We want to add a robot vacuum cleaner with lidar to what we supply to appliance brands, about 100,000 a year. It's for flats and family homes with hard floors, rugs and pets. People want to leave it alone for a whole floor, then empty it and pull the hair out of its brush without tools. It should vacuum and also wipe hard floors with a damp cloth. We have our own toolroom and assembly line, so parts made specially for it are fine, but it has to go together in a sensible order on a line.

It has to get under furniture with 110 mm of clearance and be no more than 390 mm across, not counting soft bristles. Keep it under 3.6 kg empty. It should hold at least 400 ml of dust and 150 ml of water, and carry 0.5 kg in all without rearing up when it pulls away. I need 1.5 hours with everything running, at least 5,000 Pa from the suction fan, and 0.25 m/s or better across the floor. Door sills are up to 15 mm high and it has to cross them.

It must notice a light bump, including a low sofa edge that only catches the top. It must not drive down stairs, and it must stop when someone picks it up. It parks backwards on the charging dock we already have: 20 V on two level contacts, one above the other on the centre line, 55 and 69 mm above the floor. Indoor use only, but expect dust, hair and the odd wet patch everywhere underneath. Processes, suppliers and what we buy in are up to you.

# The design

## What the brief adds up to

At the limits the robot weighs 3.6 + 0.5 = 4.1 kg, or 40 N, so 20 N per drive wheel at most. On carpet I assume a rolling drag of 0.15, which is 6 N, plus the drag of brush and cloth.

A 15 mm sill sets the wheel size. On a 70 mm wheel the sill's edge lies √(35² − 20²) = 28.7 mm ahead of the axle. Lifting 20 N over it takes 0.57 N m.

With everything running and the fan at full speed, the motors and modules draw 40 (fan) + 10 (main brush) + 5 (wheels) + 2 (side brush) + 3.5 (lidar, camera, pump) = 60.5 W. For 1.5 hours that is 91 Wh.

## Fitting tank, fan and lidar into one disc

The lidar needs a clear view all round, so it stands on the centre. The battery and main board go in front, the wheels at the sides and the tank at the rear.

| Choice | Taken | Alternative | Why it loses |
|---|---|---|---|
| Emptying | Tank slides out at the rear | Bin lifts out through the top | The lidar's mounts reach 57 mm back. Behind them 61 mm of depth is left: 61 × 177 × 30 mm = 324 ml, before the filter. A taller bin takes the fan's room |
| Fan | Lying above the tank | Beside the tank | A 74 mm scroll and its walls leave 99 × 104 × 30 mm = 309 ml, before the filter |
| Wheels | On sprung arms | Fixed | The belly is 10 mm up. A 15 mm sill just behind the axle props the body up and fixed wheels hang |
| Main brush | Floating | Fixed to the body | On thick pile it would lift the body and take load off the tyres |

From the floor up, the tank ends at 47.6 mm, a deck lies at 49 to 51, the fan and its plug end at 74.4, the roof at 80 and the turret at 100.

The dust chamber is 177 × 104 × 30 mm, about 550 ml, or some 450 ml once filter and collar are in. The water chamber behind it has about 57 cm² × 30 mm = 170 ml.

## Wheels that follow the floor

Each gear case is also the suspension arm. It swings 20° about a 4 mm pin 57 mm ahead of the axle, which gives 20 mm of drop. A spring pulls its lever 42.5 mm above the pivot. At an estimated 13 N this gives 13 × 42.5 / 57 = 9.7 N at the tyre. That is less than the tyre's share of the weight, so the arm rests on its upper stop and the body keeps its height.

Three spur stages, 12:52, 12:48 and 12:42, reduce by 60.7. At 82 rpm the tyre runs 0.30 m/s.

- Running: 0.17 N m gives 4.9 N per wheel, 9.7 N together, against 6 N of rolling drag. That takes 0.17 × 8.55 = 1.5 W per wheel from a 2.5 W motor.
- Sill: the current limit allows 0.65 N m against 0.57 needed.
- Last stage: 0.65 N m at 16.8 mm is 39 N on teeth of module 0.8 and 4 mm face, or 39 / (4 × 0.8 × 0.3) = 41 MPa. This is high for nylon, even for as long as a climb, so repeated climbs must prove the teeth, or the face must grow. In normal running it is about 10 MPa.
- Bearings: two 685s stand 10.5 mm apart, and the wheel's middle overhangs the nearer by 3.5 mm. That one carries 20 × 14 / 10.5 = 27 N. On a sill the last gear, which overhangs the other bearing by 9.7 mm, loads it with 39 × 20.2 / 10.5 = 75 N. A 685's static rating is over 250 N, so both can take that.

## Keeping the nose down and over sills

A full tank sits behind the axle. A steel bar of 100 × 10 × 16 mm, 124 g, lies 123 mm ahead of it and moves the centre of mass forward by 0.124 × 123 / 3.7 = 4.1 mm. With a full tank and no mop fitted, I estimate that the centre then lies 4.5 mm or more ahead of the axle and 44 mm high. The caster so stays down up to 9.81 × 4.5 / 44 = 1 m/s².

Two skids beside the caster slope from 15.2 down to 3.5 mm above the floor. They lift the nose, so the caster roller meets only the last 3.5 mm of a sill. The mop plate has its own front ramp.

## Picking up dirt, and sealing the air path

The main roller is 38 mm across and 156 long. Its housing swings about a pivot 41 mm ahead, 5 mm up and 1.8 mm down at the roller. Stages of 12:52 and 12:24, through an idler, turn it at 1,000 rpm. Its 0.055 N m takes 5.8 W from a 10 W motor. The side brush has a 46:1 train and turns at 125 rpm.

The housing's rear shield is curved about the pivot, so the tank's rubber lip stays on it as the brush floats. Air passes a rubber flap, the dust chamber, the pleated filter, the fan and a foam block, and leaves by the rear vents.

The tank slides in 0.25 mm below the deck's foam gaskets. Between 11 and 4 mm from home, ramps raise it by 1.3 mm and squeeze the 3 mm foam by 35%, so the foam is rubbed only over those last millimetres.

## Feeling bumps, edges and hands

The bumper moves 3 mm and cuts an optical beam at half travel. The turret does the same over 2 mm for low furniture. Four floor sensors look down along the front half. A dropped arm presses a lift switch near the end of its swing.

## Pieces, materials and processes

At 100,000 a year moulds pay, so most pieces are moulded. They get draft, walls of about 2 mm and faces that lean 3.5° where mould halves pass each other.

| Pieces | Material | Process |
|---|---|---|
| Chassis, covers, bumper, deck, tank and lids, wheel housings, arms, wheels, brush housing and guard, roller core, turret ring, exhaust duct, mop plate | ABS | Injection moulding |
| Turret cap; top disc; sensor window | PC-ABS; acrylic; PC | Injection moulding |
| Gears, in meshing pairs | Acetal and PA6 | Injection moulding |
| Main brush motor's pinion | Brass C360 | Turned, hobbed |
| Cases and covers of both brush drives | PA6 | Injection moulding |
| Caster fork, bumper levers, main roller's end cap; caster roller | Acetal; PA6 | Injection moulding |
| Tyres, roller blades, guard lip; side brush | TPE; TPU | Moulded over the harder part |
| Throat and lid seals; buttons, filler plug | EPDM; silicone | Pressed |
| Axles, caster stem, arm and caster pins | Stainless steel 304 | Headed; axles ground, stem grooved |
| Charging contacts; pivot straps; turret trim | Phosphor bronze; galvanised steel; aluminium | Stamped |
| Counterweight | Steel S235 | Sawn, drilled, zinc plated |
| Springs | Spring steel | Coiled |
| Gaskets, mop cloth | Foam, fabric | Die cut |
| Main board | FR4 | Four-layer circuit board |

Bought: motors, fan, lidar, pump, camera, filter, bearings, gear pins, switches, sensors, screws and a 14.4 V, 6.4 Ah pack.

## Leads that have to move

All leads but the antenna's plug into the edges of one board. Wheel leads lie in a bow that pays out as the arms drop. Lidar and turret leads have loops, so they can be plugged in with the top cover held up. The suction hose runs from the deck's port to the pump, and a second hose runs down to a drip hole over the cloth.

## Building it, and cleaning it

Wheel modules, brush unit, side gearbox, bumper, deck and top are built aside. Most then go down into the chassis: brush unit, wheel modules, bumper, gearbox, deck, board and top cover. Battery, roller, guard and side brush go in from below.

The owner presses a thumb latch to pull the tank. Two finger tabs free the brush guard; the roller then slides 5.5 mm off its socket and drops out. The battery is behind four screws.

## Check against the brief

| Target | Verdict |
|---|---|
| 390 mm across | Met: 352 mm |
| 110 mm clearance | Met: 100 mm |
| 3.6 kg empty | To be weighed; estimated at 3.2 kg |
| 400 ml dust, 150 ml water | Met: about 450 and 170 ml |
| 0.5 kg without rearing up | To be tested; estimated good to 1 m/s² without the mop. The wheels' current limit allows 37 N / 3.7 kg = 10 m/s², so the controller must start them gently |
| 1.5 hours | Missed: 92 Wh / 60.5 W = 1.52 h, with nothing spare for the main board, losses or ageing. So the controller holds the fan at 5,400 Pa, a tenth less suction, where it draws about 40 × 0.9^1.5 = 34 W. 92 Wh / 54.5 W = 1.69 h then leaves 6.8 W for board and losses; to be tested with a new pack. One that has lost a tenth of its capacity falls short: 92 × 0.9 / 1.5 − 54.5 leaves 0.7 W. It needs cells of 3.5 Ah instead of 3.2, which would leave 6 W |
| 5,000 Pa | To be tested: the fan is rated at 6,000 Pa, but turned down to 5,400 Pa it has only 8% to spare, and a nearly empty pack may not keep up its speed; less reaches the floor |
| 0.25 m/s | Geared for 0.30 m/s; to be tested on carpet, where 9.7 − 6 = 3.7 N is left for the drag of brush and cloth |
| 15 mm sill | To be tested: torque is only 13% over the need before the drag of brush and cloth, grip is unproven (from a standstill the edge asks for a friction of 28.7 / 20 = 1.4, more than plain rubber gives, so the tyre's lugs must hook on it or be made deeper), and the side brush's soft hub and arms, down to 1.6 mm up, will rub on the edge |
| Light bumps, low furniture | Beams in place; forces to be tested |
| Stairs | To be tested going forward: the front sensors look down only 13 mm ahead of the caster's axle. Stopping in that takes 0.3² / 0.026 = 3.5 m/s² before any delay; if it can't, it must drive slower. No sensor looks down at the rear, so it may reverse only over floor it has crossed |
| Stops when lifted | Through the controller; to be tested |
| Dock | Contact heights met: strips at 55 and 69 mm; parking on them to be tested |
| Tool-free emptying and brush cleaning | Met for tank and main brush; the side brush is held by one screw |
| Damp wiping; dust, hair and wet patches underneath | To be tested |
| 100,000 a year, on an assembly line | Processes suit it, and most groups go in from above; not costed |

Still open:

- The filter gasket's squeeze falls as foam and plastic creep, to an estimated 11% at its weakest place. If aged samples leak, the ramps must lift the tank higher, with the deck's runners shortened to match; thicker foam alone would rub all the way in.
- Pump and side brush share a plug type, as do wheels, lidar and camera. Only position and lead length keep them apart, and a mix-up can put 14.4 V on 5 V parts, so they need keyed plugs.
- Some low steps and screw bosses in the mouldings keep sharp inside corners; loaded ones need the ribs' 0.5 mm radius.

One risk I don't leave to the controller alone: a lasting main brush jam, at the driver's limit of 1.65 A, could heat that driver to an estimated 147 °C. The controller must stop the motor after 1 s above 1.2 A. As the robot runs unattended, a second cut-off on the main board must work without the controller: a comparator, a timer and a latch that cut the driver's supply after 3 s above 1.2 A, until the robot is switched off and on. In normal running the motor draws 10 / 14.4 = 0.7 A, and a current just under 1.2 A heats the driver only (1.2 / 1.65)² = 53% as much as a jam. The board is drawn without its components, and the model's circuit notes give only the 1.65 A limit, so this cut-off isn't in the model yet. It has to be added to the circuit, then tested with the brush jammed and the controller's own cut-off disabled before I release the motor.

design.py (build123d, millimetres) builds the pieces and their assembly, and ends with product, the parts list, where each made piece names the folder of its shop programs. Its other words: bodies: what moves as one, the first standing still; joins: how the copies of a body hold; joints: a tree, each at 0 in the pose drawn; stops: copies that meet at the end of a range; couples: gears, screws, belts and cables; followers: pushed along until they touch; rolls: how it runs on the floor; springs: their two ends; cables: drawn only; order: each copy with the way it comes from, and how far; show: about six seconds of the product at work; along: threaded on before the wire is fixed; bends: pressed aside as the other moves; limbs: a latch, tab or flap that bends as part of its piece; yearly: how many are made in a year; spec: the ratings, loads, sizes and flows of such a product; drives: what moves each axis; tools: tool points with their payload. Part 1 of 4:

FILE: design.py
"""Robot vacuum cleaner with lidar. Its front is -y, its left side +x."""

import math
from functools import cache

from build123d import *


WALL = 2
DRAFT, LEAST_DRAFT = 0.7, 0.55
SHUT_OFF = 3.5  # draft of edges along which a mould's halves pass each other
CORNER, ROOT = 1, 0.5  # inside radii between walls, and at the roots of ribs
HANDS = {"left": 1, "right": -1}
SIDES = tuple(HANDS.values())
PILOT, CLEAR, BOSS = 2.3, 3.2, 6.2  # for 2.9 screws
SMALL_PILOT, SMALL_CLEAR, SMALL_BOSS = 1.75, 2.5, 5.2  # for 2.2 screws

# Body
BODY_R = 171
NOSE_R, NOSE_Z = 164.6, 15.5  # the chassis' edge behind the bumper; it rides up a 15 mm threshold
FLAT_R = 157  # the flat of the underside
BELLY, FLOOR_T = 10, 2.4
FLOOR = BELLY + FLOOR_T
CHINE = 18.5  # where the underside's ramp meets the wall
WAIST = 49  # seam between chassis and top cover
CEILING, LID_Z, TOP = 75, 77, 80
LID_R, RIM_R, RIM_Z, RIM_ROUND = 159, 162, 79.3, 4
END_GAP = 4  # between the bumper's ends and the rear wall
CHASSIS_PARTING = [(168.1, NOSE_Z), (170.7, WAIST)]  # (radius, z): where the mould parts across the wall's open ends
COVER_PARTING = [(170.7, WAIST), (168.7, CEILING)]
COVER_SCREWS = [(s * x, y) for x, y in ((52, -148), (145, 57), (108, 114)) for s in SIDES]
WELL_TOP, WELL_SOCKET = 62, 2
DRAIN, GLUE_VENT, SPRUE_HOLE = (0, 30), (64, 0), 7  # in the tank's bay, and under the top disc's gate; drilling them takes the sprues off
FRONT_WALL_R, FRONT_WALL_ANGLES = (160.6, 162.4), (-153, -27)  # behind the bumper, half on the chassis and half on the cover
FRONT_GAPS, FRONT_GAP_TOP = [(-141, -112), (-68, -54)], 34.5  # for the bumper's arms and levers, and the side brush's gear case
CAMERA_NOTCH_X = 59.2  # in the cover's half of that wall
ANTENNA_ANGLES, ANTENNA_Z = (-48, -34), (38, 46)
VENT_X, VENT_Z, VENT_H, VENT_PITCH, VENTS = (34, 86), 55, 2, 3.8, 5
CONTACT_L, CONTACT_W, CONTACT_T, CONTACT_LEG, CONTACT_BEND = 36, 5, 0.4, 9, 0.8
CONTACT_Y, CONTACT_Z = 171.3, (55, 69)
CONTACT_KNEE, CONTACT_FOLD = 3.8, 60  # depth and angle at which each leg is folded inward behind the wall
BUTTON_Y, BUTTON_L, BUTTON_W, BUTTON_PITCH = -118, 43, 21, 22
BUTTON_PLAY, NECK_PLAY = 0.3, 0.4  # in the top disc
SPACER_T = 5

# Turret
CAP_R, CAP_DISC_R, CAP_DISC_T, CAP_TOP, CAP_EDGE, CAP_FOOT = 50, 39, 0.6, 100, 97, 91.5
CAP_GROOVES = 80
NECK_R, NECK_BORE_R, NECK_TOP = 45.5, 37.5, 82
PILLAR_R, PILLAR_ANGLES, PILLAR_SPIGOT = 41, (45, 135, 225, 315), (4.6, 0.7)
TURRET_TRAVEL, TURRET_FORK, TURRET_SPRING_Y = 2, (-56, 13), 58.5  # it gives way rearward and cuts a beam at half the travel
RING_FOOT, RING_EAR_R, RING_NOTCH = 67.1, 5.5, (15.5, 74.5)

# Bumper
BULGE_R, BULGE_Z, BULGE_TOP = 176, 33, 37.5
BUMPER_FOOT, BUMPER_TOP, BUMPER_LIP_R, BUMPER_TRAVEL = 21, 79, 165.5, 3
BUMPER_PARTING = [(175, BUMPER_FOOT), (174, BULGE_Z - 0.8), (171.35, BULGE_TOP - 2), (169.05, BUMPER_TOP - WALL)]  # across its ends
STRIP_FOOT, STRIP_IN_R, STRIP_PLATE, STRIP_SEAT = 16, 166.8, 18.6, 19
STRIP_SCREW_R, STRIP_SCREW_ANGLES = 171.9, (-172, -138, -104, -76, -42, -8)
WINDOW_W, WINDOW_H, WINDOW_Z = 100, 21, 53
EYE_W, EYE_H, EYE_Z = 25, 12, 55.5
PANE_Y, PANE_T = -169.2, 1.1
GUIDE, GUIDE_TOP, GUIDE_FLARE = (69, -132), 21.2, 0.8  # post in each arm's flared slot
SPIGOT = 5.4
END_TONGUE, END_REST_X = (156.5, -24, -4), (160.6, 162.6)  # carries each end: x, y from, y to
END_RIBS, END_RIB_R, END_RIB_Z, STIFFENER_Z = (-176, -172, -8, -4), 158, (66, 71.4), 72  # hold the ends down
LEVER_PIVOT, LEVER_TIP, LEVER_TIP_R, LEVER_Z, LEVER_H = (34, -127), (87.9, -146.4), 3, 29, 6
LEVER_SPRING_X, LEVER_SPRING_Y, LEVER_SPRING_D = 60, -133, 5.5
FORK, VANE_T = (50, -130), 1.6  # optical bumper switch; its beam is cut at half the travel
WALL_SENSOR = (-22, 53)  # y, z in the bumper's right side
IR_L, IR_W, IR_H, FORK_L, FORK_W, GLUE_PLAY = 15, 7, 10, 12, 6, 0.2
IR_SEAT = (IR_L + GLUE_PLAY, IR_W + GLUE_PLAY)
CLIFFS = [(s * x, y, s * a) for x, y, a in ((36, -146, 14), (133.5, -80, 59)) for s in SIDES]
CAMERA_SCREWS, CAMERA_Z, CAMERA_TOP, CAMERA_W = [(s * 14, -134) for s in SIDES], 43, 63.5, 88

# Gearing: module, teeth of the pinion, teeth of the wheel
STAGE_1, STAGE_2, STAGE_3 = (0.5, 12, 52), (0.6, 12, 48), (0.8, 12, 42)
SIDE_TEETH, IDLER_TEETH, ROLLER_TEETH = 32, 42, 24
SHIFT, BACKLASH = 0.3, 0.12
LEVEL_1, LEVEL_2, LEVEL_3 = 0.6, 4.1, 8.7  # each stage's wheel above the motor's wall
FACE_1, FACE_2, FACE_3 = 3, 3.6, 4
FIRST_GEAR_L, SECOND_GEAR_L, PINION_L, PINION_Z = 7.5, 9, 3.8, 0.2
PINION_BORE, BRUSH_PINION_BORE = 1.95, 2.29  # tight on the motors' shafts
CASE_DEPTH, CASE_WALL, CASE_COVER_T, END_PLAY = 13.4, 1.6, 1.8, 0.15
FIRST_GEAR_END = LEVEL_1 + FIRST_GEAR_L + END_PLAY
PIN, PIN_TIGHT, PIN_SEAT, PIN_RUN, PIN_GRIP = 2, 1.98, 2.05, 2.2, 0.08
PIN_L, SHORT_PIN_L, PIN_FOOT, SHORT_PIN_FOOT = 18, 12, -2.2, -1.2  # pressed in on the motor's side, they are the cover's dowels too
PIN_ROOM, PIN_CAP, LEAD_IN = 0.6, 0.8, 0.4  # beyond a pin's end: room for its tolerance, then the hole's floor
PIN_END, SHORT_PIN_END = PIN_FOOT + PIN_L + PIN_ROOM, SHORT_PIN_FOOT + SHORT_PIN_L + PIN_ROOM
MOTOR_370 = dict(d=24.4, length=30.8, shaft=2, boss=6.2, thread=3, pitch=17)  # RF-370 face
MOTOR_385 = dict(d=27.7, length=37.8, shaft=2.3, boss=10, thread=2.5, pitch=16)  # RS-385 face


def polar(centre, distance, angle):
    return centre[0] + distance * math.cos(math.radians(angle)), centre[1] + distance * math.sin(math.radians(angle))


def swung(point, pivot, angle):
    u, v = point[0] - pivot[0], point[1] - pivot[1]
    return polar(pivot, math.hypot(u, v), math.degrees(math.atan2(v, u)) + angle)


def centres(module, *teeth):
    return module * sum(teeth) / 2


# Wheel modules, places as (y, z)
WHEEL_R, WHEEL_W, WHEEL_X, RIM_OF_WHEEL_R = 35, 20, 119, 31
TREAD_DEPTH, TREAD_GROOVES = 2.2, 20
AXLE, ARM_PIVOT, ARM_DROP, ARM_PIN = (0, WHEEL_R), (-57, 26), 20, 4
ARM_X = 132  # inner face of the motor's wall
ARM_ANGLES = (185, 185, 125)  # from the axle to the motor
ARM_SECOND = polar(AXLE, centres(*STAGE_3), ARM_ANGLES[0])
ARM_FIRST = polar(ARM_SECOND, centres(*STAGE_2), ARM_ANGLES[1])
ARM_MOTOR = polar(ARM_FIRST, centres(*STAGE_1), ARM_ANGLES[2])
ARM_SCREWS = [(21.8, 35), (-26, 53.5), (-59, 34.7)]
ARM_BEARINGS, ARM_STOP_Z = (-12, -1.5), 56.5
STUD, STUD_D, ARM_LEVER_W, ARM_LEVER_T = (-58, 68.5), 4.4, 10, 4
HOOD_X, HOOD_Y, HOOD_FOOT, HOOD_ROOF = (92.5, 104, 152), (-67, -26, 40.5), 20, 61.8
HOOD_SCREWS, EAR_T, HOOD_SPIGOT = [(99, -4), (122, 45.5), (156, 10)], 2.5, (5, 1)
ARM_SPRING_X, ARM_SPRING_D, ARM_SPRING_POST, ARM_SPRING_POST_D = 137.5, 7, 22, 4.4
POST_GUSSET_L, POST_GUSSET_T, POST_LEDGE = 15, 1.6, 1.6  # behind the spring's post; the hook lies on its ledge
LIFT_SWITCH_X, LIFT_SWITCH_Z, LIFT_PRESS = 117, 62.8, 10  # the stud passes beside its case and turns its lever so far, 3 mm at the tip
LIFT_HINGE, LIFT_LEVER, LIFT_SLOPE = (-5.4, 5.3), (17, 0.3, 3.2), 12.5  # that lever: hinge; length, thickness, width; slope at rest
LIFT_SWITCH_Y = swung(STUD, ARM_PIVOT, -ARM_DROP)[0] + (STUD_D + LIFT_LEVER[1]) / 2 + polar(LIFT_HINGE, LIFT_LEVER[0], LIFT_SLOPE - LIFT_PRESS)[1]
MOTOR_LEAD_SLOT = (100, -46)

# Main brush, places as (y, z)
ROLLER, ROLLER_R, ROLLER_X, BLADES, BLADE_TWIST = (-21, 19), 19, (-81.5, 74.5), 6, 40
CORE_R, SQUARE, SQUARE_GRIP = (11.5, 10), 6.25, 5.5  # the roller slides off its socket, toward the idle cap, and then drops out
TUNNEL_R, TUNNEL_X, FLANGE_W = 23, (-91.8, 77.5), 29
FLOAT_PIVOT, FLOAT, FLOAT_DROP, FLOAT_STUB, SADDLES = (-62, 19), 7, 2.5, 4, (-70, 26)  # its weight presses the blades on the floor
SADDLE_TOP, STRAP_PITCH, STRAP_T = 21.3, 12, 1
HOOKS, HOOK_W, BARB, GUARD_FOOT = (-54, 54), 12, 0.8, 3.5
CLASP_FACE, CLASP_TOP, FINGER_CUP = 31, 31.6, (14, 16, 16.4)  # the guard's two front catches; the cup before each: width, length, roof
NECK_SQUARE, NECK_L, CASE_SPIGOT = 8, 8, 16  # what lies in the tunnel's end walls: the idle cap's neck, and the gear case's spigot
BRUSH_REST_X = (72, 74.4)
THROAT_W, THROAT_Z = 76, (21.2, 33.5)
SHIELD_R, SHIELD_X, SHIELD_Z = 70.3, 41.4, (8.5, 47)  # curved about the float's pivot, so that the seal stays on it
FLOAT_STOP_X, FLOAT_STOP_Y = (63, 65), 7.9
SEAL_W, SEAL_Z, SEAL_ROOT_Y, SEAL_WALL = 75.6, (20.6, 41), (11.2, 8.6), 2.3
SEAL_LIP, SEAL_REACH, SEAL_FLARE, SEAL_PRESS = 1.1, 6.5, 4.2, 0.5  # rubber of 30 Shore A
BRUSH_OPENING_Y = (-53, 8.6)
BRUSH_CASE_X, BRUSH_CASE_DEPTH = TUNNEL_X[1] + WALL, 8.4
BRUSH_ANGLES = (150, 170, 88)
BRUSH_IDLER = polar(ROLLER, centres(STAGE_2[0], ROLLER_TEETH, IDLER_TEETH), BRUSH_ANGLES[0])
BRUSH_FIRST = polar(BRUSH_IDLER, centres(*STAGE_2[:2], IDLER_TEETH), BRUSH_ANGLES[1])
BRUSH_MOTOR = polar(BRUSH_FIRST, centres(*STAGE_1), BRUSH_ANGLES[2])
BRUSH_CASE_SCREWS = [(-67.5, 42.7), (-29.5, 44), (-29, 10.5)]
SHELF_SCREWS, SHELF_Z = [(58, -33.5), (70, -33.5)], 45

# Side brush
SIDE_BRUSH, SIDE_BRUSH_R, SIDE_ARMS, SIDE_ARM_R = (-106, -101), 72, (-89, 31, 151), 26
SIDE_HUB_R, SIDE_ARM_Z = 12, 6.6  # where the arms leave the hub
TUFT_ROOT, TUFT_BOUND, TUFT_T, TUFT_DROOP, TUFT_BEND = 16, 36, 1.6, 12, 110  # set so steeply that the floor bends their tips up by 7 mm
SIDE_ANGLES, SIDE_TOP, SIDE_EAR_T, SIDE_COLLAR = (-30, 90, 150), 32, 1.6, 5
SIDE_SECOND = polar(SIDE_BRUSH, centres(*STAGE_3[:2], SIDE_TEETH), SIDE_ANGLES[0])
SIDE_FIRST = polar(SIDE_SECOND, centres(*STAGE_2), SIDE_ANGLES[1])
SIDE_MOTOR = polar(SIDE_FIRST, centres(*STAGE_1), SIDE_ANGLES[2])
SIDE_SCREWS = [polar(SIDE_BRUSH, 21.4, 152), polar(SIDE_SECOND, 21.4, -70), polar(SIDE_FIRST, 20.5, 84)]
SIDE_BOSS_LIFT = 0.5  # the spindle's bearing ends above the belly, clear of the mark of the brush's gate
SPINDLE, SPINDLE_STUB, SPINDLE_SQUARE, SPINDLE_END, SIDE_HUB_TOP = 7, 4, 5, 6.2, 9.8

# Caster
CASTER, CASTER_WELL_R, CASTER_ROOF, CASTER_TRAIL = (0, -139), 21.5, 33, 6
CASTER_R, CASTER_W, CASTER_PIN = 11, 15, 3
STEM, STEM_Z, SOCKET_Z, SOCKET_RIBS = 5, (24, 43), (32, 40.5), (20, 90, 160, 215, 270, 325)
SKID_X, SKID = (22.4, 24.6), [(-162, 15.2), (-142, 3.5), (-128, 3.5), (-119, BELLY)]  # lifts the nose until 3.5 mm of a sill is left for the roller
WEIGHT, WEIGHT_Y, WEIGHT_Z = (100, 10, 16), -123.2, 39  # keeps the caster down with a full tank and no mop
WEIGHT_SCREWS = [(s * 24.5, WEIGHT_Y) for s in SIDES]

# Battery and main board
BATTERY, BATTERY_Y, BATTERY_ROOF = (135, 38, 40), -95.5, 52.6
BATTERY_BAY, BATTERY_COVER_L = (136.6, 40.4), 135.2
BATTERY_SCREWS, BATTERY_CUP_TOP = [(s * x, y) for x, y in ((40, -69.5), (LEVER_SPRING_X, -122)) for s in SIDES], 14.6
BATTERY_LEAD = (-36, -89)
BOARD_Z, BOARD_T, BOARD_X, BOARD_Y = 62, 1.6, (44, 76), (-142, -122, -68)
BOARD_SCREWS = [(s * x, y) for x, y in ((58, -88), (18, -112)) for s in SIDES]
TACT_H = 7
RADIO = (33, -112)
SPEAKER, ROCKER, ROCKER_Z, ROCKER_WELL = (103, -97), (-129, 75.5), 15.2, (17, 23)  # the rocker lies sunk above the belly

# Tank, deck and mop
BAY_X, BAY_WALL, BAY_MOUTH_Y, BAY_FLOOR_R = 91, 2.3, 124, 156
TANK_LIFT, RAMP_X, RAMP_L, RAMP_LAND = 1.3, (82, 86), 7, 4  # the tank slides in clear of the gaskets, and rises against them at the end
TANK_X, TANK_FRONT, TANK_FOOT, TANK_RIM, TANK_WALL, BULKHEAD_Y = 90.4, 12, FLOOR + TANK_LIFT, 45.6, 1.8, 119
TANK_TOP = TANK_RIM + WALL
GRIP_W, GRIP_Y, LATCH_W, LATCH_ROOT, LATCH_BARB, LATCH_BITE, LATCH_PRESS = 32, 126, 20, 128, (144, 150), 1.5, 5.5
HANDLE_Y, HANDLE_FOOT = 149.5, 24
LATCH_STOP_Z = TANK_RIM - (HANDLE_Y - LATCH_ROOT - 1) * math.tan(math.radians(LATCH_PRESS))
FILTER, FILTER_CORNER, FILTER_Y, FILTER_Z = (110, 50, 12), 3, 78, 31.6
FILTER_FOAM, FILTER_GAP = 1.4, 1
TONGUE_H, LID_SEAL_T, LID_SEAL_GAP, LID_SEAL_FIN, LID_SEAL_PRESS = 4, 1.2, 2.6, 0.6, 0.25
FLAP_W, FLAP_FOOT, FLAP_OPEN = 78, 20, 60
LID_TAB_X, LID_HOOK_X, LID_HOOK_W, LID_CATCH_Z = (44, 72), 50, 8, 34.8
LID_RIB_X, LID_RIB_T, LID_REST_L = 50, 1.5, 5  # ribs under the dust lid, and its rests on the bulkhead, hold it up against the filter's gasket
TANK_SENSOR, TANK_SENSOR_SIZE, MAGNET = (70, 31), (12, 8), (6, 3)
FILLER, WATER_PORT, WATER_VENT, VALVE, MEMBRANE = (-52, 136), (55, 130), (-30, 126), (5.6, 6), (8, 0.2)
DECK_TOP, DECK_WELL_Z, DECK_BOSS_TOP, DECK_NOTCH = WAIST + WALL, 34, 59, 3
DECK_SCREWS = [(s * 100, y) for y in (56, 98) for s in SIDES]
DECK_RIB_H, DECK_SPINE_X, DECK_RIBS = 9, 18, [(-BAY_X, BAY_X, 8), (-BAY_X, 18, 36), (18, BAY_X, 58), (-22, BAY_X, 122)]  # x from, x to, y
DECK_PILLARS = [(-44, 36), (DECK_SPINE_X, 58), (DECK_SPINE_X, 122), (-16, 122)]  # bear on the top cover
FAN_GASKET_T, TANK_GASKET_T, GASKET_GROOVE = 1.5, 3, 0.55  # closed-cell EPDM foam of 25 kPa, squeezed by 33 to 35%
NIPPLE, NIPPLE_BORE, HOSE = 4.2, 2.3, 4.5  # for silicone hose 3 x 4.5
FAN, FAN_INLET, FAN_Z, NOZZLE_X, NOZZLE_END = (-38, FILTER_Y), 24, (52, 66), (-78, -54), 120
FAN_SCREWS = [polar(FAN, 45, a) for a in (0, 80, 215)]
DUCT_PLAN, DUCT_TOP, DUCT_SCREWS = [(-82, 114.5), (-50, 114.5), (-42, 132), (-33, 138), (-33, 172), (-89, 172), (-89, 126)], 73.5, [(-87.8, 116.5),
    (-28.8, 146)]
DUCT_WALL, DUCT_BEND, EXHAUST_FOAM_Y = 1.8, 3.5, (130, 140)
PUMP, PUMP_SCREWS, DRIP = (55, 90), [(39, 84), (71, 84)], (100, 77)
MOP_X, MOP_FRONT, MOP_R, MOP_Z, MOP_HOOK_Y, MOP_CATCH = 113, 52, 152, 3, 77, 17
MOP_OUTLETS, TAPE_Y, MOP_RIBS = (-56, 0, 56), (64, 108), [(88, 58), (88, 100), (55, 140)]  # ribs: half length, y
MOP_HOOK_W, MOP_ARM_Y, MOP_ARM_T, MOP_PINS, MOP_PIN = 8, (55, 92), 2.8, [(s * 110, 97.5) for s in SIDES], 5
MOP_RAMP = [(38.7, 9.6), (38.7, 9.1), (50, 1.5), (MOP_FRONT, 1.5), (MOP_FRONT + 0.5, MOP_Z)]  # its underside, (y, z)
LIDAR_SCREWS, LIDAR_EAR_Z, LIDAR_BASE_Z, LIDAR_MOTOR = [polar((0, 0), 53, a) for a in (0, 90, 180, 270)], 67, (61, 71), polar((0, 0), 53, 45)
LIDAR_PULLEYS, LIDAR_BELT_Z, LIDAR_BELT = (30, 5.4), 72.8, 1.5

# Loudspeaker and lift switches, to their data sheets
SPEAKER_D = 28  # outside diameter
SPEAKER_H = 5  # depth over all
SPEAKER_RIM = 2  # width of the gasket on the rim
SPEAKER_RIM_H = 0.6  # gasket thickness
SPEAKER_TRAY = 2.6  # basket depth, rim to floor
SPEAKER_FLOOR = 22  # diameter of the basket's floor
SPEAKER_CUP = 13.5  # magnet cup diameter
SPEAKER_VENT = 2.2  # vents in the floor
SUB_MICROSWITCH_L = 12.8  # case length
SUB_MICROSWITCH_H = 6.5  # case height
SUB_MICROSWITCH_T = 5.8  # case thickness
SUB_MICROSWITCH_BELOW = 1.5  # mounting holes above the case's foot
SUB_MICROSWITCH_PITCH = 6.5  # between the mounting holes
SUB_MICROSWITCH_HOLE = 2  # mounting hole
SUB_MICROSWITCH_PX = -1.5  # plunger from the middle, along x
SUB_MICROSWITCH_PD = 1.6  # plunger diameter
SUB_MICROSWITCH_TX = [-5.08, 0, 5.08]  # terminals along x
SUB_MICROSWITCH_TERM_W = 1.2  # terminal width
SUB_MICROSWITCH_TERM_L = 3.5  # terminal length
SUB_MICROSWITCH_TERM_T = 0.5  # terminal thickness

# The main board's plugs: where each mouth lies on the edge, the way it faces, its pins
PLUGS = {
    **{name: (x, BOARD_Y[2], 90, pins) for name, x, pins in (
        ("battery", -58, 3), ("power switch", -44, 2), ("fan", -30, 4), ("turret", -16, 4), ("tank", -3, 3), ("lidar", 12, 6), ("main brush", 26, 2),
        ("contacts", 38, 3), ("dock receiver", 49, 4), ("pump", 62, 2))},
    **{name: (s * BOARD_X[1], y, 90 - 90 * s, pins) for name, s, y, pins in (
        ("left wheel", 1, -88, 6), ("left lift", 1, -99.5, 2), ("speaker", 1, -107.5, 3),
        ("wall sensor", -1, -74.5, 4), ("right wheel", -1, -88, 6), ("right lift", -1, -99.5, 2), ("side brush", -1, -107, 2))},
    **{f"{side} {name}": (s * x, BOARD_Y[1], 270, 4) for side, s in HANDS.items() for name, x in (("cliff", 67), ("bumper", 54))},
    **{f"front {side} cliff": (s * BOARD_X[0], -134, 90 - 90 * s, 4) for side, s in HANDS.items()},
    "camera": (18, BOARD_Y[0], 270, 6),
}


# Sketches and features that many pieces use

def rect(x0, x1, y0, y1, radius=0):
    with BuildSketch() as sketch:
        with Locations(((x0 + x1) / 2, (y0 + y1) / 2)):
            RectangleRounded(abs(x1 - x0), abs(y1 - y0), radius) if radius else Rectangle(abs(x1 - x0), abs(y1 - y0))
    return sketch.sketch


def centred(at, width, height, radius=0):
    return rect(at[0] - width / 2, at[0] + width / 2, at[1] - height / 2, at[1] + height / 2, radius)


def disc(at, radius):
    with BuildSketch() as sketch:
        with Locations(at):
            Circle(radius)
    return sketch.sketch


def outline(points, radius=0):
    """A polygon; a third number in a point rounds that corner."""
    with BuildSketch() as sketch:
        Polygon(*[p[:2] for p in points], align=None)
        for p in points:
            if corner := p[2] if len(p) > 2 else radius:
                fillet(sketch.vertices().sort_by_distance((*p[:2], 0))[0], corner)
    return sketch.sketch


def sector(start, end):
    """All that lies between two directions from the body's centre."""
    return outline([(0, 0), *[polar((0, 0), 260, a) for a in (start, (start + end) / 2, end)]])


def hull(circles, inset=0):
    """The taut outline round circles given as (centre, radius)."""
    circles = [(c, r - inset) for c, r in circles]
    ring = [max(circles, key=lambda k: Vector(k[0]).dot(Vector(polar((0, 0), 1, a))) + k[1]) for a in range(360)]
    ring = [k for k, before in zip(ring, ring[-1:] + ring) if k != before]
    ways = [math.degrees(math.atan2(b[1] - a[1], b[0] - a[0]) - math.acos((p - q) / math.dist(a, b))) for (a, p), (b, q) in zip(ring, ring[1:] + ring)]
    edges = []
    for (a, p), (b, q), arrive, leave in zip(ring, ring[1:] + ring, ways[-1:] + ways, ways):
        edges.append(Edge.make_three_point_arc(polar(a, p, arrive), polar(a, p, arrive + (leave - arrive) % 360 / 2), polar(a, p, leave)))
        edges.append(Edge.make_line(polar(a, p, leave), polar(b, q, leave)))
    return Sketch([Face(Wire(edges))])


def teeth(module, count, shift):
    """Involute teeth of 20 degrees, the first on +x."""
    pitch, pressure = module * count / 2, math.radians(20)
    base, tip, root = pitch * math.cos(pressure), pitch + module * (1 + shift), pitch - module * (1.25 - shift)
    thick = module * (math.pi / 2 + 2 * shift * math.tan(pressure)) - BACKLASH / 2
    half = lambda r: math.degrees(thick / 2 / pitch + math.tan(pressure) - pressure - math.tan(a := math.acos(min(base / r, 1))) + a)
    start = max(base, root) if base > root + 0.05 else root
    radii, edges = (start, (start + tip) / 2, tip), []
    for k in range(count):
        spot = lambda r, way, tooth=k: polar((0, 0), r, 360 * tooth / count + way * half(r))
        if start > root:
            edges += [Edge.make_line(spot(root, -1), spot(start, -1)), Edge.make_line(spot(start, 1), spot(root, 1))]
        edges += [Edge.make_three_point_arc(*[spot(r, way) for r in radii]) for way in (-1, 1)]
        edges += [Edge.make_line(spot(tip, -1), spot(tip, 1)), Edge.make_line(spot(root, 1), spot(root, -1, k + 1))]
    face = Face(Wire(edges))
    return Sketch([face if face.normal_at().Z > 0 else -face])


def drafted(sketch, z0, z1, draft=DRAFT, on=Plane.XY):
    """The sketch lies at z0 and narrows by the draft on its way to z1."""
    solid = Part([s for f in sketch.faces() for s in extrude(f, abs(z1 - z0), dir=(0, 0, 1), taper=draft, mode=Mode.PRIVATE).solids()])
    return on.location * Pos(0, 0, z0) * (solid if z1 > z0 else solid.mirror(Plane.XY))


def rounded(sketch, z0, z1, radius, draft=DRAFT):
    """Drafted, with the edges at z1 rounded."""
    solid = drafted(sketch, z0, z1, draft).solid()
    return solid.fillet(radius, solid.edges().group_by(Axis.Z)[-1 if z1 > z0 else 0])


def revolved(profile, arc=360, start=0):
    """A profile of (radius, z) turned about z."""
    return Rot(0, 0, start) * revolve(Plane.XZ * outline(profile), Axis.Z, arc, mode=Mode.PRIVATE)


def pad(sketch, z0, z1, draft=DRAFT, on=Plane.XY):
    add(drafted(sketch, z0, z1, draft, on))


def pocket(sketch, z0, z1, draft=DRAFT, on=Plane.XY):
    add(drafted(sketch, z0, z1, draft, on), mode=Mode.SUBTRACT)


def pegs(points, d, z0, z1, draft=DRAFT, on=Plane.XY):
    """Round pegs, d across at z0."""
    end = d / 2 - abs(z1 - z0) * math.tan(math.radians(draft))
    peg = Solid.make_cone(d / 2, end, abs(z1 - z0)) if draft else Solid.make_cylinder(d / 2, abs(z1 - z0))
    return [on.location * Pos(*p, z0) * Rot(180 * (z1 < z0), 0, 0) * peg for p in points]


def posts(points, d, z0, z1, draft=DRAFT, on=Plane.XY):
    add(pegs(points, d, z0, z1, draft, on))


def holes(points, d, z0, z1, draft=0, on=Plane.XY):
    add(pegs(points, d, z0, z1, draft, on), mode=Mode.SUBTRACT)


def roots(builder, radius=ROOT, only=lambda edge: True):
    """Rounds the edges in which the last feature meets the rest."""
    fillet(builder.edges(Select.NEW).filter_by(only), radius)


def pilots(points, d, z0, z1):
    """Cored holes for thread-forming screws, which enter at z0."""
    holes(points, d + 0.06, z0, z1, LEAST_DRAFT)


def seats(points, d, mouth, floor):
    """Plain holes with a lead-in."""
    holes(points, d, mouth, floor)
    holes(points, d + 2 * LEAD_IN, mouth, mouth + math.copysign(LEAD_IN, floor - mouth), 45)


def bearing_seat(at, d, mouth, floor):
    """A plain land 3 deep at the floor, and a lead-in before it."""
    land = floor + math.copysign(2.9, mouth - floor)
    holes([at], d - 0.04, mouth, floor)
    holes([at], d - 0.04 + 2 * abs(mouth - land) * math.tan(math.radians(4)), mouth, land, 4)


def end_bevels(start, end, across, facing):
    """The mould parts across a wall's two ends on a line that leans from start to end; a bevel gives draft to the strip that lies across it. facing: the end's normal."""
    start, end, facing = Vector(start), Vector(end), Vector(facing)
    slope = Vector(across) - facing * 0.45
    plan = Face(Wire.make_polygon([start - slope, start + slope * 4, start + slope * 4 + facing * 3, start - slope + facing]))
    sliver = Solid.extrude(plan, end - start)
    add([sliver, sliver.mirror(Plane.YZ)], mode=Mode.SUBTRACT)


def leaning(value, z0, z):
    """Where a face with the least draft lies at z."""
    return value + (z - z0) * math.tan(math.radians(LEAST_DRAFT))


def on_end(radius, y, z):
    """The point of a round wall's left end."""
    return math.sqrt(radius ** 2 - y ** 2), y, z


def both(points):
    return [(s * x, y) for x, y in points for s in SIDES]


def mirrored(part, about):
    with BuildPart() as twin:
        add(part.mirror(about))
    return twin.part


CENTRE = [(0, 0)]
ACROSS = Plane.YZ  # sketches in (y, z), heights along x
FORWARD = Plane.XZ  # sketches in (x, z), heights toward the front


# Chassis and covers

def tub(inset=0, top=WAIST, bend=0):
    """The underside's outer shape, or the room that lies inset inside it."""
    lean = 0.013
    return revolved([(0, BELLY + inset), (FLAT_R - 0.3 * inset, BELLY + inset, bend), (BODY_R - inset - lean * (WAIST - CHINE), CHINE + 0.55 * inset, bend),
                     (BODY_R - inset + lean * (top - WAIST), top), (0, top)], start=-90)


def bumper_room(radius, top):
    """What is cut from chassis and cover to make way for the bumper."""
    with BuildSketch() as sketch:
        add(rect(-200, 200, -200, END_GAP / 2))
        Circle(radius, mode=Mode.SUBTRACT)
    return drafted(sketch.sketch, top, 0, LEAST_DRAFT)


def bay_mouth():
    """The rear opening for the tank; its sides run on from the bay's walls."""
    half = BAY_X + (WAIST + 2 - FLOOR) * math.tan(math.radians(LEAST_DRAFT))
    return drafted(rect(-half, half, BAY_MOUTH_Y - 0.4, 180), WAIST + 1, BELLY, LEAST_DRAFT)


def bay_wall():
    """The left wall of the tank's bay; its outer root is rounded."""
    foot = FLOOR - 1
    with BuildPart() as wall:
        pad(rect(BAY_X + 1, BAY_X + 3 * WALL, TANK_FRONT - 2, BODY_R), foot, FLOOR, LEAST_DRAFT)
        pad(rect(BAY_X, BAY_X + BAY_WALL, TANK_FRONT - 2, BODY_R), foot, WAIST, LEAST_DRAFT)
        fillet(wall.edges(Select.NEW).sort_by(SortBy.LENGTH)[-1], CORNER)
    return wall.part


def on_bay_wall(radius, z):
    x = leaning(BAY_X, FLOOR - 1, z)
    return x, math.sqrt(radius ** 2 - x ** 2), z


def hood_plan(side, inset=0):
    (x0, x1, x2), (y0, y1, y2), t = HOOD_X, HOOD_Y, inset
    corners = [(x0 + t, y0 + t, 5 - t), (x2 - t, y0 + t, 5 - t), (x2 - t, y2 - t, 5 - t), (x1 + t, y2 - t, 5 - t), (x1 + t, y1 - t, 1 + t),
               (x0 + t, y1 - t, 4 - t)]
    return outline([(side * x, y, r) for x, y, r in corners][::side])


def battery_plan(grow=0):
    return centred((0, BATTERY_Y), BATTERY_BAY[0] + 2 * grow, BATTERY_BAY[1] + 2 * grow, 1.5 + grow)


def cliff_plans(length, width):
    return Sketch([(Pos(x, y) * Rot(0, 0, a) * centred((0, 0), length, width)).face() for x, y, a in CLIFFS])


def strap_screws():
    return [(x, FLOAT_PIVOT[0] + s * STRAP_PITCH / 2) for x in SADDLES for s in SIDES]


def front_wall_lean(z):
    return (WAIST - z) * math.tan(math.radians(LEAST_DRAFT))


def front_wall():
    """The chassis' half, in three lengths; the camera looks out over the middle one."""
    (inner, outer), lean = FRONT_WALL_R, front_wall_lean(BELLY)
    ends = sorted([*FRONT_WALL_ANGLES, *[a for gap in FRONT_GAPS for a in gap]])
    with BuildPart() as wall:
        for start, end in zip(ends[::2], ends[1::2]):
            pad(sector(start, end), BELLY, WAIST, LEAST_DRAFT)
        add(revolved([(inner - lean, BELLY), (outer + lean, BELLY), (outer, WAIST), (inner, WAIST)], 180, 180), mode=Mode.INTERSECT)
        pocket(centred((0, -inner), CAMERA_W + 1.2, 40), WAIST, CAMERA_Z + 1.5)
    return wall.part


def finger_cup(x, grow=0):
    width, length, _ = FINGER_CUP
    return rect(x - width / 2 - grow, x + width / 2 + grow, BRUSH_OPENING_Y[0] - length - grow, BRUSH_OPENING_Y[0] + 4, 2 + grow)


def mop_box(side, grow=0):
    return rect(side * (MOP_X - 3 - grow), side * (MOP_X + 4.4 + grow), MOP_HOOK_Y - MOP_HOOK_W / 2 - 0.8 - grow, MOP_HOOK_Y + MOP_HOOK_W / 2 + 0.8 + grow)


def make_chassis():
    foot, box_top, front = FLOOR - 1, BATTERY_ROOF + WALL, BATTERY_Y - BATTERY_BAY[1] / 2 - WALL
    lever_foot, lever_top, side_ear = LEVER_Z - LEVER_H / 2 - 0.1, LEVER_Z + LEVER_H / 2 + 0.2, SIDE_TOP - SIDE_EAR_T
    rest = swung((ROLLER[0] + FLANGE_W, ROLLER[1]), FLOAT_PIVOT, -FLOAT_DROP)[1]
    with BuildPart() as chassis:
        posts(CENTRE, 2 * BODY_R + 8, BELLY - 1, WAIST, 0)
        add(tub(FLOOR_T, WAIST + 1, 2 * CORNER), mode=Mode.SUBTRACT)
        collars = [drafted(hood_plan(s), foot, HOOD_FOOT) for s in SIDES]  # under the wheel housings
        add([*collars, rounded(battery_plan(WALL), foot, box_top, CORNER + WALL), front_wall()])
        roots(chassis, CORNER)
        gusset = drafted(rect(BODY_R - 11, BODY_R + 2, -0.9, 0.9), foot, WAIST - 6, LEAST_DRAFT)
        add([Rot(0, 0, 90 + s * a) * gusset for a in (52, 60, 79) for s in SIDES])
        roots(chassis)
        wall = bay_wall()
        add([wall, wall.mirror(Plane.YZ)])
        for s in SIDES:
            pad(rect(s * (TANK_X - 0.1), s * (BAY_X + 1), 20, BAY_MOUTH_Y - 4), foot, FLOOR + 2.5, 0)  # the tank's runner
            roots(chassis)
            pad(rect(s * 62, s * (BAY_X + 1), TANK_FRONT - 2, TANK_FRONT + 0.2), foot, 30)  # the tank's stop
            roots(chassis, only=lambda edge: edge.center().Y > TANK_FRONT - 1 and edge.length > 2 * WALL)
            pad(rect(*[s * x for x in BRUSH_REST_X], ROLLER[0] + TUNNEL_R + 3, TANK_FRONT - 1), BELLY, rest)  # rest of the brush housing
            pad(centred((s * FORK[0], FORK[1]), 15, 9), foot, FLOOR + 3, 0)
            pad(mop_box(s, 1.8), foot, MOP_CATCH)
            land = TANK_FRONT + RAMP_LAND  # ramp under the tank's front
            pad(outline([(TANK_FRONT - 1, foot), (land + RAMP_L, foot), (land + RAMP_L, FLOOR), (land, TANK_FOOT), (TANK_FRONT - 1, TANK_FOOT)]),
                *[s * x for x in RAMP_X], 0, ACROSS)
            pad(rect(*[s * x for x in END_REST_X], END_TONGUE[1] - 1, END_TONGUE[2] + 2), foot, STRIP_PLATE - 0.3)  # rest of the bumper's end
            pad(rect(s * (END_TONGUE[0] + 1.5), s * (END_TONGUE[0] + 5.5), END_TONGUE[1] - 4.4, END_TONGUE[1]), foot, BUMPER_FOOT)  # stops it being pulled forward
        pad(centred(ROCKER, ROCKER_WELL[0] + 3.6, ROCKER_WELL[1] + 3.6, 3), foot, ROCKER_Z + FLOOR_T)
        posts([CASTER], 2 * (CASTER_WELL_R + WALL), foot, CASTER_ROOF + WALL)
        posts([CASTER], 10, CASTER_ROOF, SOCKET_Z[1])
        rib = drafted(outline([(4, CASTER_ROOF), (CASTER_WELL_R + 1, CASTER_ROOF), (CASTER_WELL_R + 1, CASTER_ROOF + WALL + 0.5), (4, SOCKET_Z[1] - 0.3)]), -2, 2, 0,
                      FORWARD) & drafted(rect(0, CASTER_WELL_R + 0.9, -0.9, 0.9), CASTER_ROOF + 1, SOCKET_Z[1])
        add([Pos(*CASTER) * Rot(0, 0, a) * rib for a in SOCKET_RIBS])
        posts(WEIGHT_SCREWS, BOSS + 0.5, foot, WEIGHT_Z)
        add([drafted(rect(x - 0.9, x + 0.9, y, front + 1), foot, WEIGHT_Z - 2, LEAST_DRAFT) for x, y in WEIGHT_SCREWS])
        roots(chassis)
        for x in HOOKS:
            pad(finger_cup(x, 1.4) & rect(-BAY_X, BAY_X, BATTERY_Y, BRUSH_OPENING_Y[0]), foot, FINGER_CUP[2] + 1.5)
        posts(MOP_PINS, MOP_PIN + 3.6, foot, MOP_CATCH)
        posts(CAMERA_SCREWS, BOSS, CASTER_ROOF + 1, CAMERA_Z)
        posts(BOARD_SCREWS, BOSS, BATTERY_ROOF + 1, BOARD_Z)
        posts(BATTERY_SCREWS, 13, foot, BATTERY_CUP_TOP + WALL)
        posts(BATTERY_SCREWS, BOSS, BATTERY_CUP_TOP, LEVER_Z - LEVER_SPRING_D / 2 - 0.1)
        for s in SIDES:
            for x in (-1, 1):  # cheeks beside the lever's spring
                pad(rect(s * LEVER_SPRING_X + x * 2.8, s * LEVER_SPRING_X + x * 4.4, front - 4, front + 1), foot, LEVER_Z + 3)
        posts(COVER_SCREWS, 11.4, foot, WELL_TOP + WELL_SOCKET)
        roots(chassis, only=lambda edge: edge.center().Y > 0)  # the front wall braces the front pair
        holes(COVER_SCREWS, BOSS + 1.1, WELL_TOP + WELL_SOCKET, WELL_TOP, 12)  # sockets that centre the cover's posts
        posts(DECK_SCREWS, BOSS + 0.4, foot, DECK_WELL_Z)
        posts(both(HOOD_SCREWS), BOSS + 0.6, foot, HOOD_FOOT)
        posts(both(HOOD_SCREWS), HOOD_SPIGOT[0], HOOD_FOOT, HOOD_FOOT + HOOD_SPIGOT[1], 15)
        posts(SIDE_SCREWS, BOSS, foot, side_ear)
        posts(both([GUIDE]), 8.4, foot, STRIP_PLATE - 0.1)
        posts(both([GUIDE]), SPIGOT, foot, GUIDE_TOP, 0)
        posts(both([LEVER_PIVOT]), 8, foot, lever_foot)
        posts(both([LEVER_PIVOT]), SPIGOT, foot, lever_top, 0)
        for x in SADDLES:
            pad(centred((x, FLOAT_PIVOT[0]), 4, STRAP_PITCH), foot, SADDLE_TOP)
        posts(strap_screws(), BOSS, foot, SADDLE_TOP)
        for x in SADDLES:
            pocket(centred((x, FLOAT_PIVOT[0]), 9, FLOAT_STUB + 0.3), FLOAT_PIVOT[1], SADDLE_TOP + 1, 0)
            holes([FLOAT_PIVOT], FLOAT_STUB + 0.3, x - 4.5, x + 4.5, on=ACROSS)
        pad(cliff_plans(IR_L + 3.2, IR_W + 3.2), foot, FLOOR + 5)
        posts([SPEAKER], SPEAKER_D + 3.4, foot, FLOOR + 3, 0)
        posts([DRIP], NIPPLE, foot, FLOOR + 8)  # nipple for the water hose
        add(tub(0, CEILING), mode=Mode.INTERSECT)
        add([bumper_room(NOSE_R, WAIST + 1), bay_mouth()], mode=Mode.SUBTRACT)
        end_bevels(*[on_end(r, leaning(END_GAP / 2, WAIST + 1, z), z) for r, z in CHASSIS_PARTING], (1, 0, 0), (0, -1, 0))
        end_bevels(*[on_bay_wall(r, z) for r, z in CHASSIS_PARTING], (0, 1, 0), (-1, 0, 0))  # these lead the tank in
        add(revolved([(FLAT_R, BELLY), (NOSE_R + 1, BELLY), (NOSE_R + 1, NOSE_Z + (NOSE_Z - BELLY) / (NOSE_R - FLAT_R))], 140, 200), mode=Mode.SUBTRACT)
        with BuildSketch() as tail:  # the bay's floor runs on, for the mop's last rib to bear on
            add(rect(-BAY_X - 1, BAY_X + 1, BAY_MOUTH_Y - 4, BODY_R) & disc((0, 0), BAY_FLOOR_R))
            add(rect(-GRIP_W / 2, GRIP_W / 2, GRIP_Y + 4, BODY_R, 4), mode=Mode.SUBTRACT)
        pad(tail.sketch, BELLY, FLOOR, 0)
        skid = outline([*SKID, (SKID[-1][0], foot), (SKID[0][0] + 7, foot)])
        for s in SIDES:
            add(drafted(skid, 0, s * 40, 0, ACROSS) & drafted(rect(*[s * x for x in SKID_X], -BODY_R, 0), NOSE_Z, 0))
            pocket(hood_plan(s, WALL), BELLY - 1, HOOD_FOOT + 1)
            pocket(centred((s * FORK[0], FORK[1]), FORK_L + GLUE_PLAY, FORK_W + GLUE_PLAY), FLOOR, FLOOR + 4, 0)
            pocket(mop_box(s), BELLY - 1, MOP_CATCH - WALL)
            pocket(rect(s * (MOP_X - 2.9), s * (MOP_X + 0.25), MOP_HOOK_Y - MOP_HOOK_W / 2 - 0.5, MOP_HOOK_Y + MOP_HOOK_W / 2 + 0.5), BELLY, MOP_CATCH + 1, 0)
        holes(MOP_PINS, MOP_PIN + 0.3, BELLY, MOP_CATCH - WALL, DRAFT)
        for x in HOOKS:
            pocket(finger_cup(x), BELLY - 1, FINGER_CUP[2])
        with BuildSketch() as opening:
            add(rect(-HOOD_X[0], HOOD_X[0], *BRUSH_OPENING_Y, 2))
            add(centred((TUNNEL_X[0], ROLLER[0]), 2 * SQUARE_GRIP + 3, NECK_SQUARE + 0.8, 1))  # way for the idle cap's neck
            add([rect(*[s * x for x in BRUSH_REST_X], ROLLER[0] + TUNNEL_R + 3, TANK_FRONT) for s in SIDES], mode=Mode.SUBTRACT)
        extrude(Plane.XY.offset(BELLY) * opening.sketch, FLOOR_T, mode=Mode.SUBTRACT)
        pocket(opening.sketch, FLOOR, FLOOR + CORNER, -LEAST_DRAFT)  # through the collars' roots
        add(rounded(battery_plan(), BELLY - 1, BATTERY_ROOF, CORNER), mode=Mode.SUBTRACT)
        pocket(centred(BATTERY_LEAD, 10, 20, 2), BATTERY_ROOF - 1, box_top + 1, 0)
        holes(BATTERY_SCREWS, 9.6, BELLY - 1, BATTERY_CUP_TOP, DRAFT)
        for x, y in BATTERY_SCREWS:  # way for the cover's ears
            pocket(rect(x - 3.5, x + 3.5, y, BATTERY_Y), BELLY - 1, FLOOR, 0)
        add(rounded(disc(CASTER, CASTER_WELL_R), BELLY - 1, CASTER_ROOF, CORNER), mode=Mode.SUBTRACT)
        posts([CASTER], 10, CASTER_ROOF, SOCKET_Z[0])
        holes([CASTER], STEM + 0.32, *SOCKET_Z, LEAST_DRAFT)
        holes(COVER_SCREWS, 7.7, BELLY - 1, WELL_TOP - WALL, DRAFT)
        holes(COVER_SCREWS, CLEAR, BELLY, TOP)
        pilots(BATTERY_SCREWS, PILOT, BATTERY_CUP_TOP, LEVER_Z - LEVER_SPRING_D / 2 - 1.5)
        holes([DRIP], NIPPLE_BORE, BELLY, FLOOR + 8, LEAST_DRAFT)
        holes([DRAIN], SPRUE_HOLE, BELLY, FLOOR)
        for points, top, end in ((CAMERA_SCREWS, CAMERA_Z, CASTER_ROOF + 1.4), (BOARD_SCREWS, BOARD_Z, BATTERY_ROOF + 0.9), (DECK_SCREWS, DECK_WELL_Z, FLOOR),
                                 (SIDE_SCREWS, side_ear, FLOOR + 1), (both([GUIDE]), GUIDE_TOP, FLOOR - 0.4), (both([LEVER_PIVOT]), lever_top, FLOOR),
                                 (strap_screws(), SADDLE_TOP, FLOOR - 0.6), (both(HOOD_SCREWS), HOOD_FOOT + HOOD_SPIGOT[1], FLOOR - 0.4),
                                 (WEIGHT_SCREWS, WEIGHT_Z, FLOOR + 1.5)):
            pilots(points, PILOT, top, end)
        holes([SIDE_BRUSH], SPINDLE + 4.4, BELLY - 1, FLOOR + 1)
        pocket(cliff_plans(*IR_SEAT), FLOOR + 2, FLOOR + 6, 0)
        pocket(cliff_plans(IR_L - 2, IR_W - 1.6), FLOOR + 3, BELLY - 1)
        holes([SPEAKER], SPEAKER_D + 0.2, FLOOR, FLOOR + 4)
        holes([SPEAKER], SPEAKER_D - 4, FLOOR - 0.8, FLOOR + 1)
        holes([SPEAKER] + [polar(SPEAKER, 4.5 * k, 60 * n / k) for k in (1, 2) for n in range(6 * k)], 2.8, BELLY - 1, FLOOR)
        pocket(centred(ROCKER, *ROCKER_WELL, 1.4), BELLY - 1, ROCKER_Z)
        pocket(centred(ROCKER, 12.9, 19.2), ROCKER_Z, ROCKER_Z + FLOOR_T, 0)  # cut-out of a KCD1 rocker
    return chassis.part


def make_battery_cover():
    with BuildPart() as cover:
        pad(battery_plan(-0.35) & centred((0, BATTERY_Y), BATTERY_COVER_L, 2 * BATTERY_BAY[1]), BELLY, BELLY + WALL, 0)
        for x, y in BATTERY_SCREWS:
            pad(rect(x - 3.2, x + 3.2, y, BATTERY_Y), BELLY, BELLY + WALL, 0)
        posts(BATTERY_SCREWS, 9, BELLY, BATTERY_CUP_TOP)
        holes(BATTERY_SCREWS, 6.2, BELLY, BATTERY_CUP_TOP - 1.8, DRAFT)
        holes(BATTERY_SCREWS, CLEAR, BELLY, BATTERY_CUP_TOP)
    return cover.part


def make_counterweight():
    length, width, height = WEIGHT
    with BuildPart() as weight:
        pad(centred((0, 0), length, width), 0, height, 0)
        holes([(x, 0) for x, _ in WEIGHT_SCREWS], CLEAR, 0, height)
    return weight.part


def neck_plan():
    """The opening in which the turret moves; the cap hides its rear."""
    return hull([((0, 0), NECK_R + NECK_PLAY), ((0, TURRET_TRAVEL), NECK_R + NECK_PLAY)])


def pillars():
    return [polar((0, 0), PILLAR_R, a) for a in PILLAR_ANGLES]


def button_plan(grow=0):
    return hull([((0, BUTTON_Y + s * (BUTTON_L - BUTTON_W) / 2), BUTTON_W / 2 + grow) for s in SIDES])


def dock_receiver_z():
    return sum(CONTACT_Z) / 2


SKIRT_LEAN = 0.4


def front_steps():
    """The stiffener, the front wall and its tongues hang one from the other, with a notch for the camera."""
    with BuildPart() as steps:
        pad(sector(-178, -2), CEILING, STIFFENER_Z, SHUT_OFF)
        pad(sector(*FRONT_WALL_ANGLES), STIFFENER_Z, WAIST, SHUT_OFF)
        for gap in FRONT_GAPS:
            pad(sector(*gap), WAIST, FRONT_GAP_TOP, SHUT_OFF)
        pocket(rect(-CAMERA_NOTCH_X, CAMERA_NOTCH_X, -300, -100), WAIST, CAMERA_TOP + 1, SHUT_OFF)
    return steps.part

def make_top_cover():
    lean, inside, spring_end = SKIRT_LEAN, FRONT_WALL_R[0], TURRET_SPRING_Y + LEVER_SPRING_FITTED
    with BuildPart() as cover:
        add(revolved([(0, LID_Z), (0, CEILING), (BODY_R - lean - WALL, CEILING, 1), (BODY_R - WALL, WAIST), (BODY_R, WAIST), (BODY_R - lean, RIM_Z, RIM_ROUND),
                      (LID_R + 0.5, RIM_Z), (LID_R + 0.4, LID_Z)], start=-90))
        # the front edge's stiffener, and the cover's half of the front wall, with tongues into the chassis' gaps
        skirt = revolved([(inside + front_wall_lean(CEILING), CEILING, CORNER), (inside - WALL, CEILING), (inside - WALL, LID_Z), (RIM_R + 1, LID_Z),
                          (RIM_R + 1, FRONT_GAP_TOP), (inside + front_wall_lean(FRONT_GAP_TOP), FRONT_GAP_TOP)], 180, 180)
        add(skirt & front_steps())
        for x, y in COVER_SCREWS[:2]:  # webs that tie the front posts to it
            pad(hull([((x, y), 2.8), ((1.02 * x, 1.02 * y), 2.8)]), CEILING, CAMERA_TOP + 1)
        add(bumper_room(RIM_R, TOP), mode=Mode.SUBTRACT)
        end_bevels(*[on_end(r, leaning(END_GAP / 2, TOP, z), z) for r, z in COVER_PARTING], (-1, 0, 0), (0, -1, 0))
        pocket(neck_plan(), CEILING, LID_Z, 0)
        holes([GLUE_VENT], SPRUE_HOLE, CEILING, LID_Z)
        posts(COVER_SCREWS, BOSS + 0.3, CEILING, WELL_TOP)
        pilots(COVER_SCREWS, PILOT, WELL_TOP, CEILING + 0.6)
        # the turret's ring slides between these posts' shoulders and the lidar's ears; then the seats of its spring and switch
        posts(LIDAR_SCREWS, SPIGOT + 2.2, CEILING, RING_FOOT + WALL + 0.2)
        posts(LIDAR_SCREWS, SPIGOT, CEILING, LIDAR_EAR_Z, 0)
        pilots(LIDAR_SCREWS, PILOT, LIDAR_EAR_Z, CEILING + 0.6)
        pad(rect(-3.2, 3.2, spring_end - 0.1, spring_end + 1.6) + rect(-0.8, 0.8, spring_end, spring_end + 7), CEILING, RING_FOOT - WALL)
        pad(centred(TURRET_FORK, FORK_L + 3, FORK_W + 3), CEILING, CEILING - 3, 0)
        pocket(centred(TURRET_FORK, FORK_L + GLUE_PLAY, FORK_W + GLUE_PLAY), CEILING, CEILING - 3, 0)
        posts(both([(LIFT_SWITCH_X, LIFT_SWITCH_Y - 1.5)]), 3, CEILING, LIFT_SWITCH_Z + SUB_MICROSWITCH_T + 0.2)  # keep the lift switches on their pins
        pocket(button_plan(-0.2), CEILING, LID_Z, 0)  # grips the soft pad
        # land for the charging contacts, and vents
        pad(rect(-CONTACT_L / 2 - 3, CONTACT_L / 2 + 3, CONTACT_Z[0] - 4, CONTACT_Z[1] + 4, 2), -CONTACT_Y, WALL - BODY_R + 0.1, 0, FORWARD)
        slots = [centred((s * (CONTACT_L / 2 + 0.2), z), 1.2, CONTACT_W + 0.2) for s in SIDES for z in CONTACT_Z]
        slots += [centred((s * sum(VENT_X) / 2, VENT_Z + k * VENT_PITCH), VENT_X[1] - VENT_X[0], VENT_H, 0.9) for s in SIDES for k in range(VENTS)]
        slots += [centred((0, dock_receiver_z()), *IR_SEAT)]
        pocket(Sketch([s.face() for s in slots]), -180, -130, 0, FORWARD)
        edge, bevel = CONTACT_L / 2 - CONTACT_T, 0.7 * CONTACT_BEND
        for s in SIDES:  # room for the contacts' bends
            for z in CONTACT_Z:
                pocket(outline([(s * edge, CONTACT_Y), (s * (edge - bevel), CONTACT_Y), (s * edge, CONTACT_Y - bevel)][::s]), z - CONTACT_W / 2 - 0.1,
                       z + CONTACT_W / 2 + 0.1, 0)
    return cover.part


def make_top_disc():
    with BuildPart() as lid:
        with BuildSketch():
            Circle(LID_R)
            add(neck_plan(), mode=Mode.SUBTRACT)
            add(button_plan(BUTTON_PLAY), mode=Mode.SUBTRACT)
        extrude(amount=TOP - LID_Z)
    return lid.part


def tact_places():
    return [(0, BUTTON_Y + s * BUTTON_PITCH / 2) for s in SIDES]


def make_button_pad():
    with BuildPart() as key:
        pad(button_plan(), CEILING, TOP + 0.3, 0)
        fillet(key.faces().sort_by(Axis.Z)[-1].edges(), 0.8)
        pad(button_plan(3), CEILING - 1.2, CEILING, 0)
        pocket(button_plan(-1.2), CEILING - 1.2, TOP - 1.7)
        posts(tact_places(), 5, TOP - 1, BOARD_Z + BOARD_T + TACT_H + 0.1, 2)  # onto the switches
    return key.part


def ring_notch():
    """Way for the lidar's motor and belt."""
    return drafted(sector(*RING_NOTCH), RING_FOOT - 1, CEILING - 0.4, SHUT_OFF)


def make_turret_ring():
    """The turret's neck. Its slotted ears."""
    slot, ear_top, (x, y) = SPIGOT / 2 + 0.15, RING_FOOT + WALL, TURRET_FORK
    with BuildPart() as neck:
        add(revolved([(NECK_BORE_R, NECK_TOP), (NECK_BORE_R, NECK_TOP - WALL), (NECK_R - 1.6, NECK_TOP - WALL, 0.8), (NECK_R - 1.45, RING_FOOT),
                      (NECK_R + 0.1, RING_FOOT), (NECK_R - 0.1, NECK_TOP, 0.8)], start=45))
        with BuildSketch() as ears:
            for u, v in LIDAR_SCREWS:
                add(hull([((u, v), RING_EAR_R), ((u, v - TURRET_TRAVEL), RING_EAR_R), ((0.8 * u, 0.8 * v), RING_EAR_R + 2)]))
            add([rect(-3.5, 3.5, NECK_R, TURRET_SPRING_Y), rect(-2, 2, NECK_R, TURRET_SPRING_Y + LEVER_SPRING_FITTED - TURRET_TRAVEL - 2, 1)])
            Circle(NECK_R - 1, mode=Mode.SUBTRACT)
            for u, v in LIDAR_SCREWS:
                add(hull([((u, v - 0.15), slot), ((u, v + 0.15 - TURRET_TRAVEL), slot)]), mode=Mode.SUBTRACT)
        pad(ears.sketch, RING_FOOT, ear_top, 0)
        pad(rect(x - VANE_T / 2, x + VANE_T / 2, 3.6, y - TURRET_TRAVEL / 2), ear_top, RING_FOOT - 1, 0)
        add(ring_notch(), mode=Mode.SUBTRACT)
        holes(pillars(), PILLAR_SPIGOT[0] + 0.1, NECK_TOP, NECK_TOP - PILLAR_SPIGOT[1] - 0.1)
        holes(pillars(), CLEAR, NECK_TOP - WALL, NECK_TOP)
        holes(pillars(), 5.7, NECK_TOP - WALL - CORNER, NECK_TOP - WALL)  # flats for the screws' heads
    return neck.part


def make_turret_cap():
    ring, inner, roof = CAP_DISC_R + 1, CAP_R - 3.2, CAP_TOP - CAP_DISC_T - WALL
    height = lambda r: CAP_TOP - (CAP_TOP - CAP_EDGE) * (r - ring) / (CAP_R - ring)
    start, end = ring + 1.5, CAP_R - 1.8
    with BuildPart() as cap:
        add(revolved([(0, roof), (ring - 0.5, roof), (inner - 0.2, CAP_EDGE - 1.5), (inner, CAP_FOOT), (CAP_R - 1.9, CAP_FOOT), (CAP_R, CAP_EDGE - 2),
                      (CAP_R, CAP_EDGE, 0.8), (ring, CAP_TOP), (CAP_DISC_R + 0.2, CAP_TOP), (CAP_DISC_R + 0.2, roof + WALL), (0, roof + WALL)]))
        groove = drafted(outline([(start, height(start) - 0.6), (end, height(end) - 0.6), (end, CAP_TOP + 1), (start, CAP_TOP + 1)]), -0.75, 0.75, 0, FORWARD)
        with PolarLocations(0, CAP_GROOVES):
            add(groove, mode=Mode.SUBTRACT)
        # pillars, each tied to the rim by a fin and centred in the ring by a spigot
        posts(pillars(), BOSS + 0.1, roof + 0.2, NECK_TOP)
        posts(pillars(), PILLAR_SPIGOT[0], NECK_TOP, NECK_TOP - PILLAR_SPIGOT[1], 10)
        add([Rot(0, 0, a) * drafted(rect(PILLAR_R, inner + 0.5, -0.7, 0.7), CAP_EDGE, CAP_FOOT) for a in PILLAR_ANGLES])
        pilots(pillars(), PILOT, NECK_TOP - PILLAR_SPIGOT[1], CAP_EDGE - 1)
    return cap.part


def make_cap_disc():
    with BuildPart() as trim:
        posts(CENTRE, 2 * CAP_DISC_R, 0, CAP_DISC_T, 0)
    return trim.part


def contact_tip(fold=CONTACT_FOLD):
    return polar((CONTACT_L / 2 - CONTACT_T, -CONTACT_KNEE), CONTACT_LEG - CONTACT_KNEE, -90 - fold)
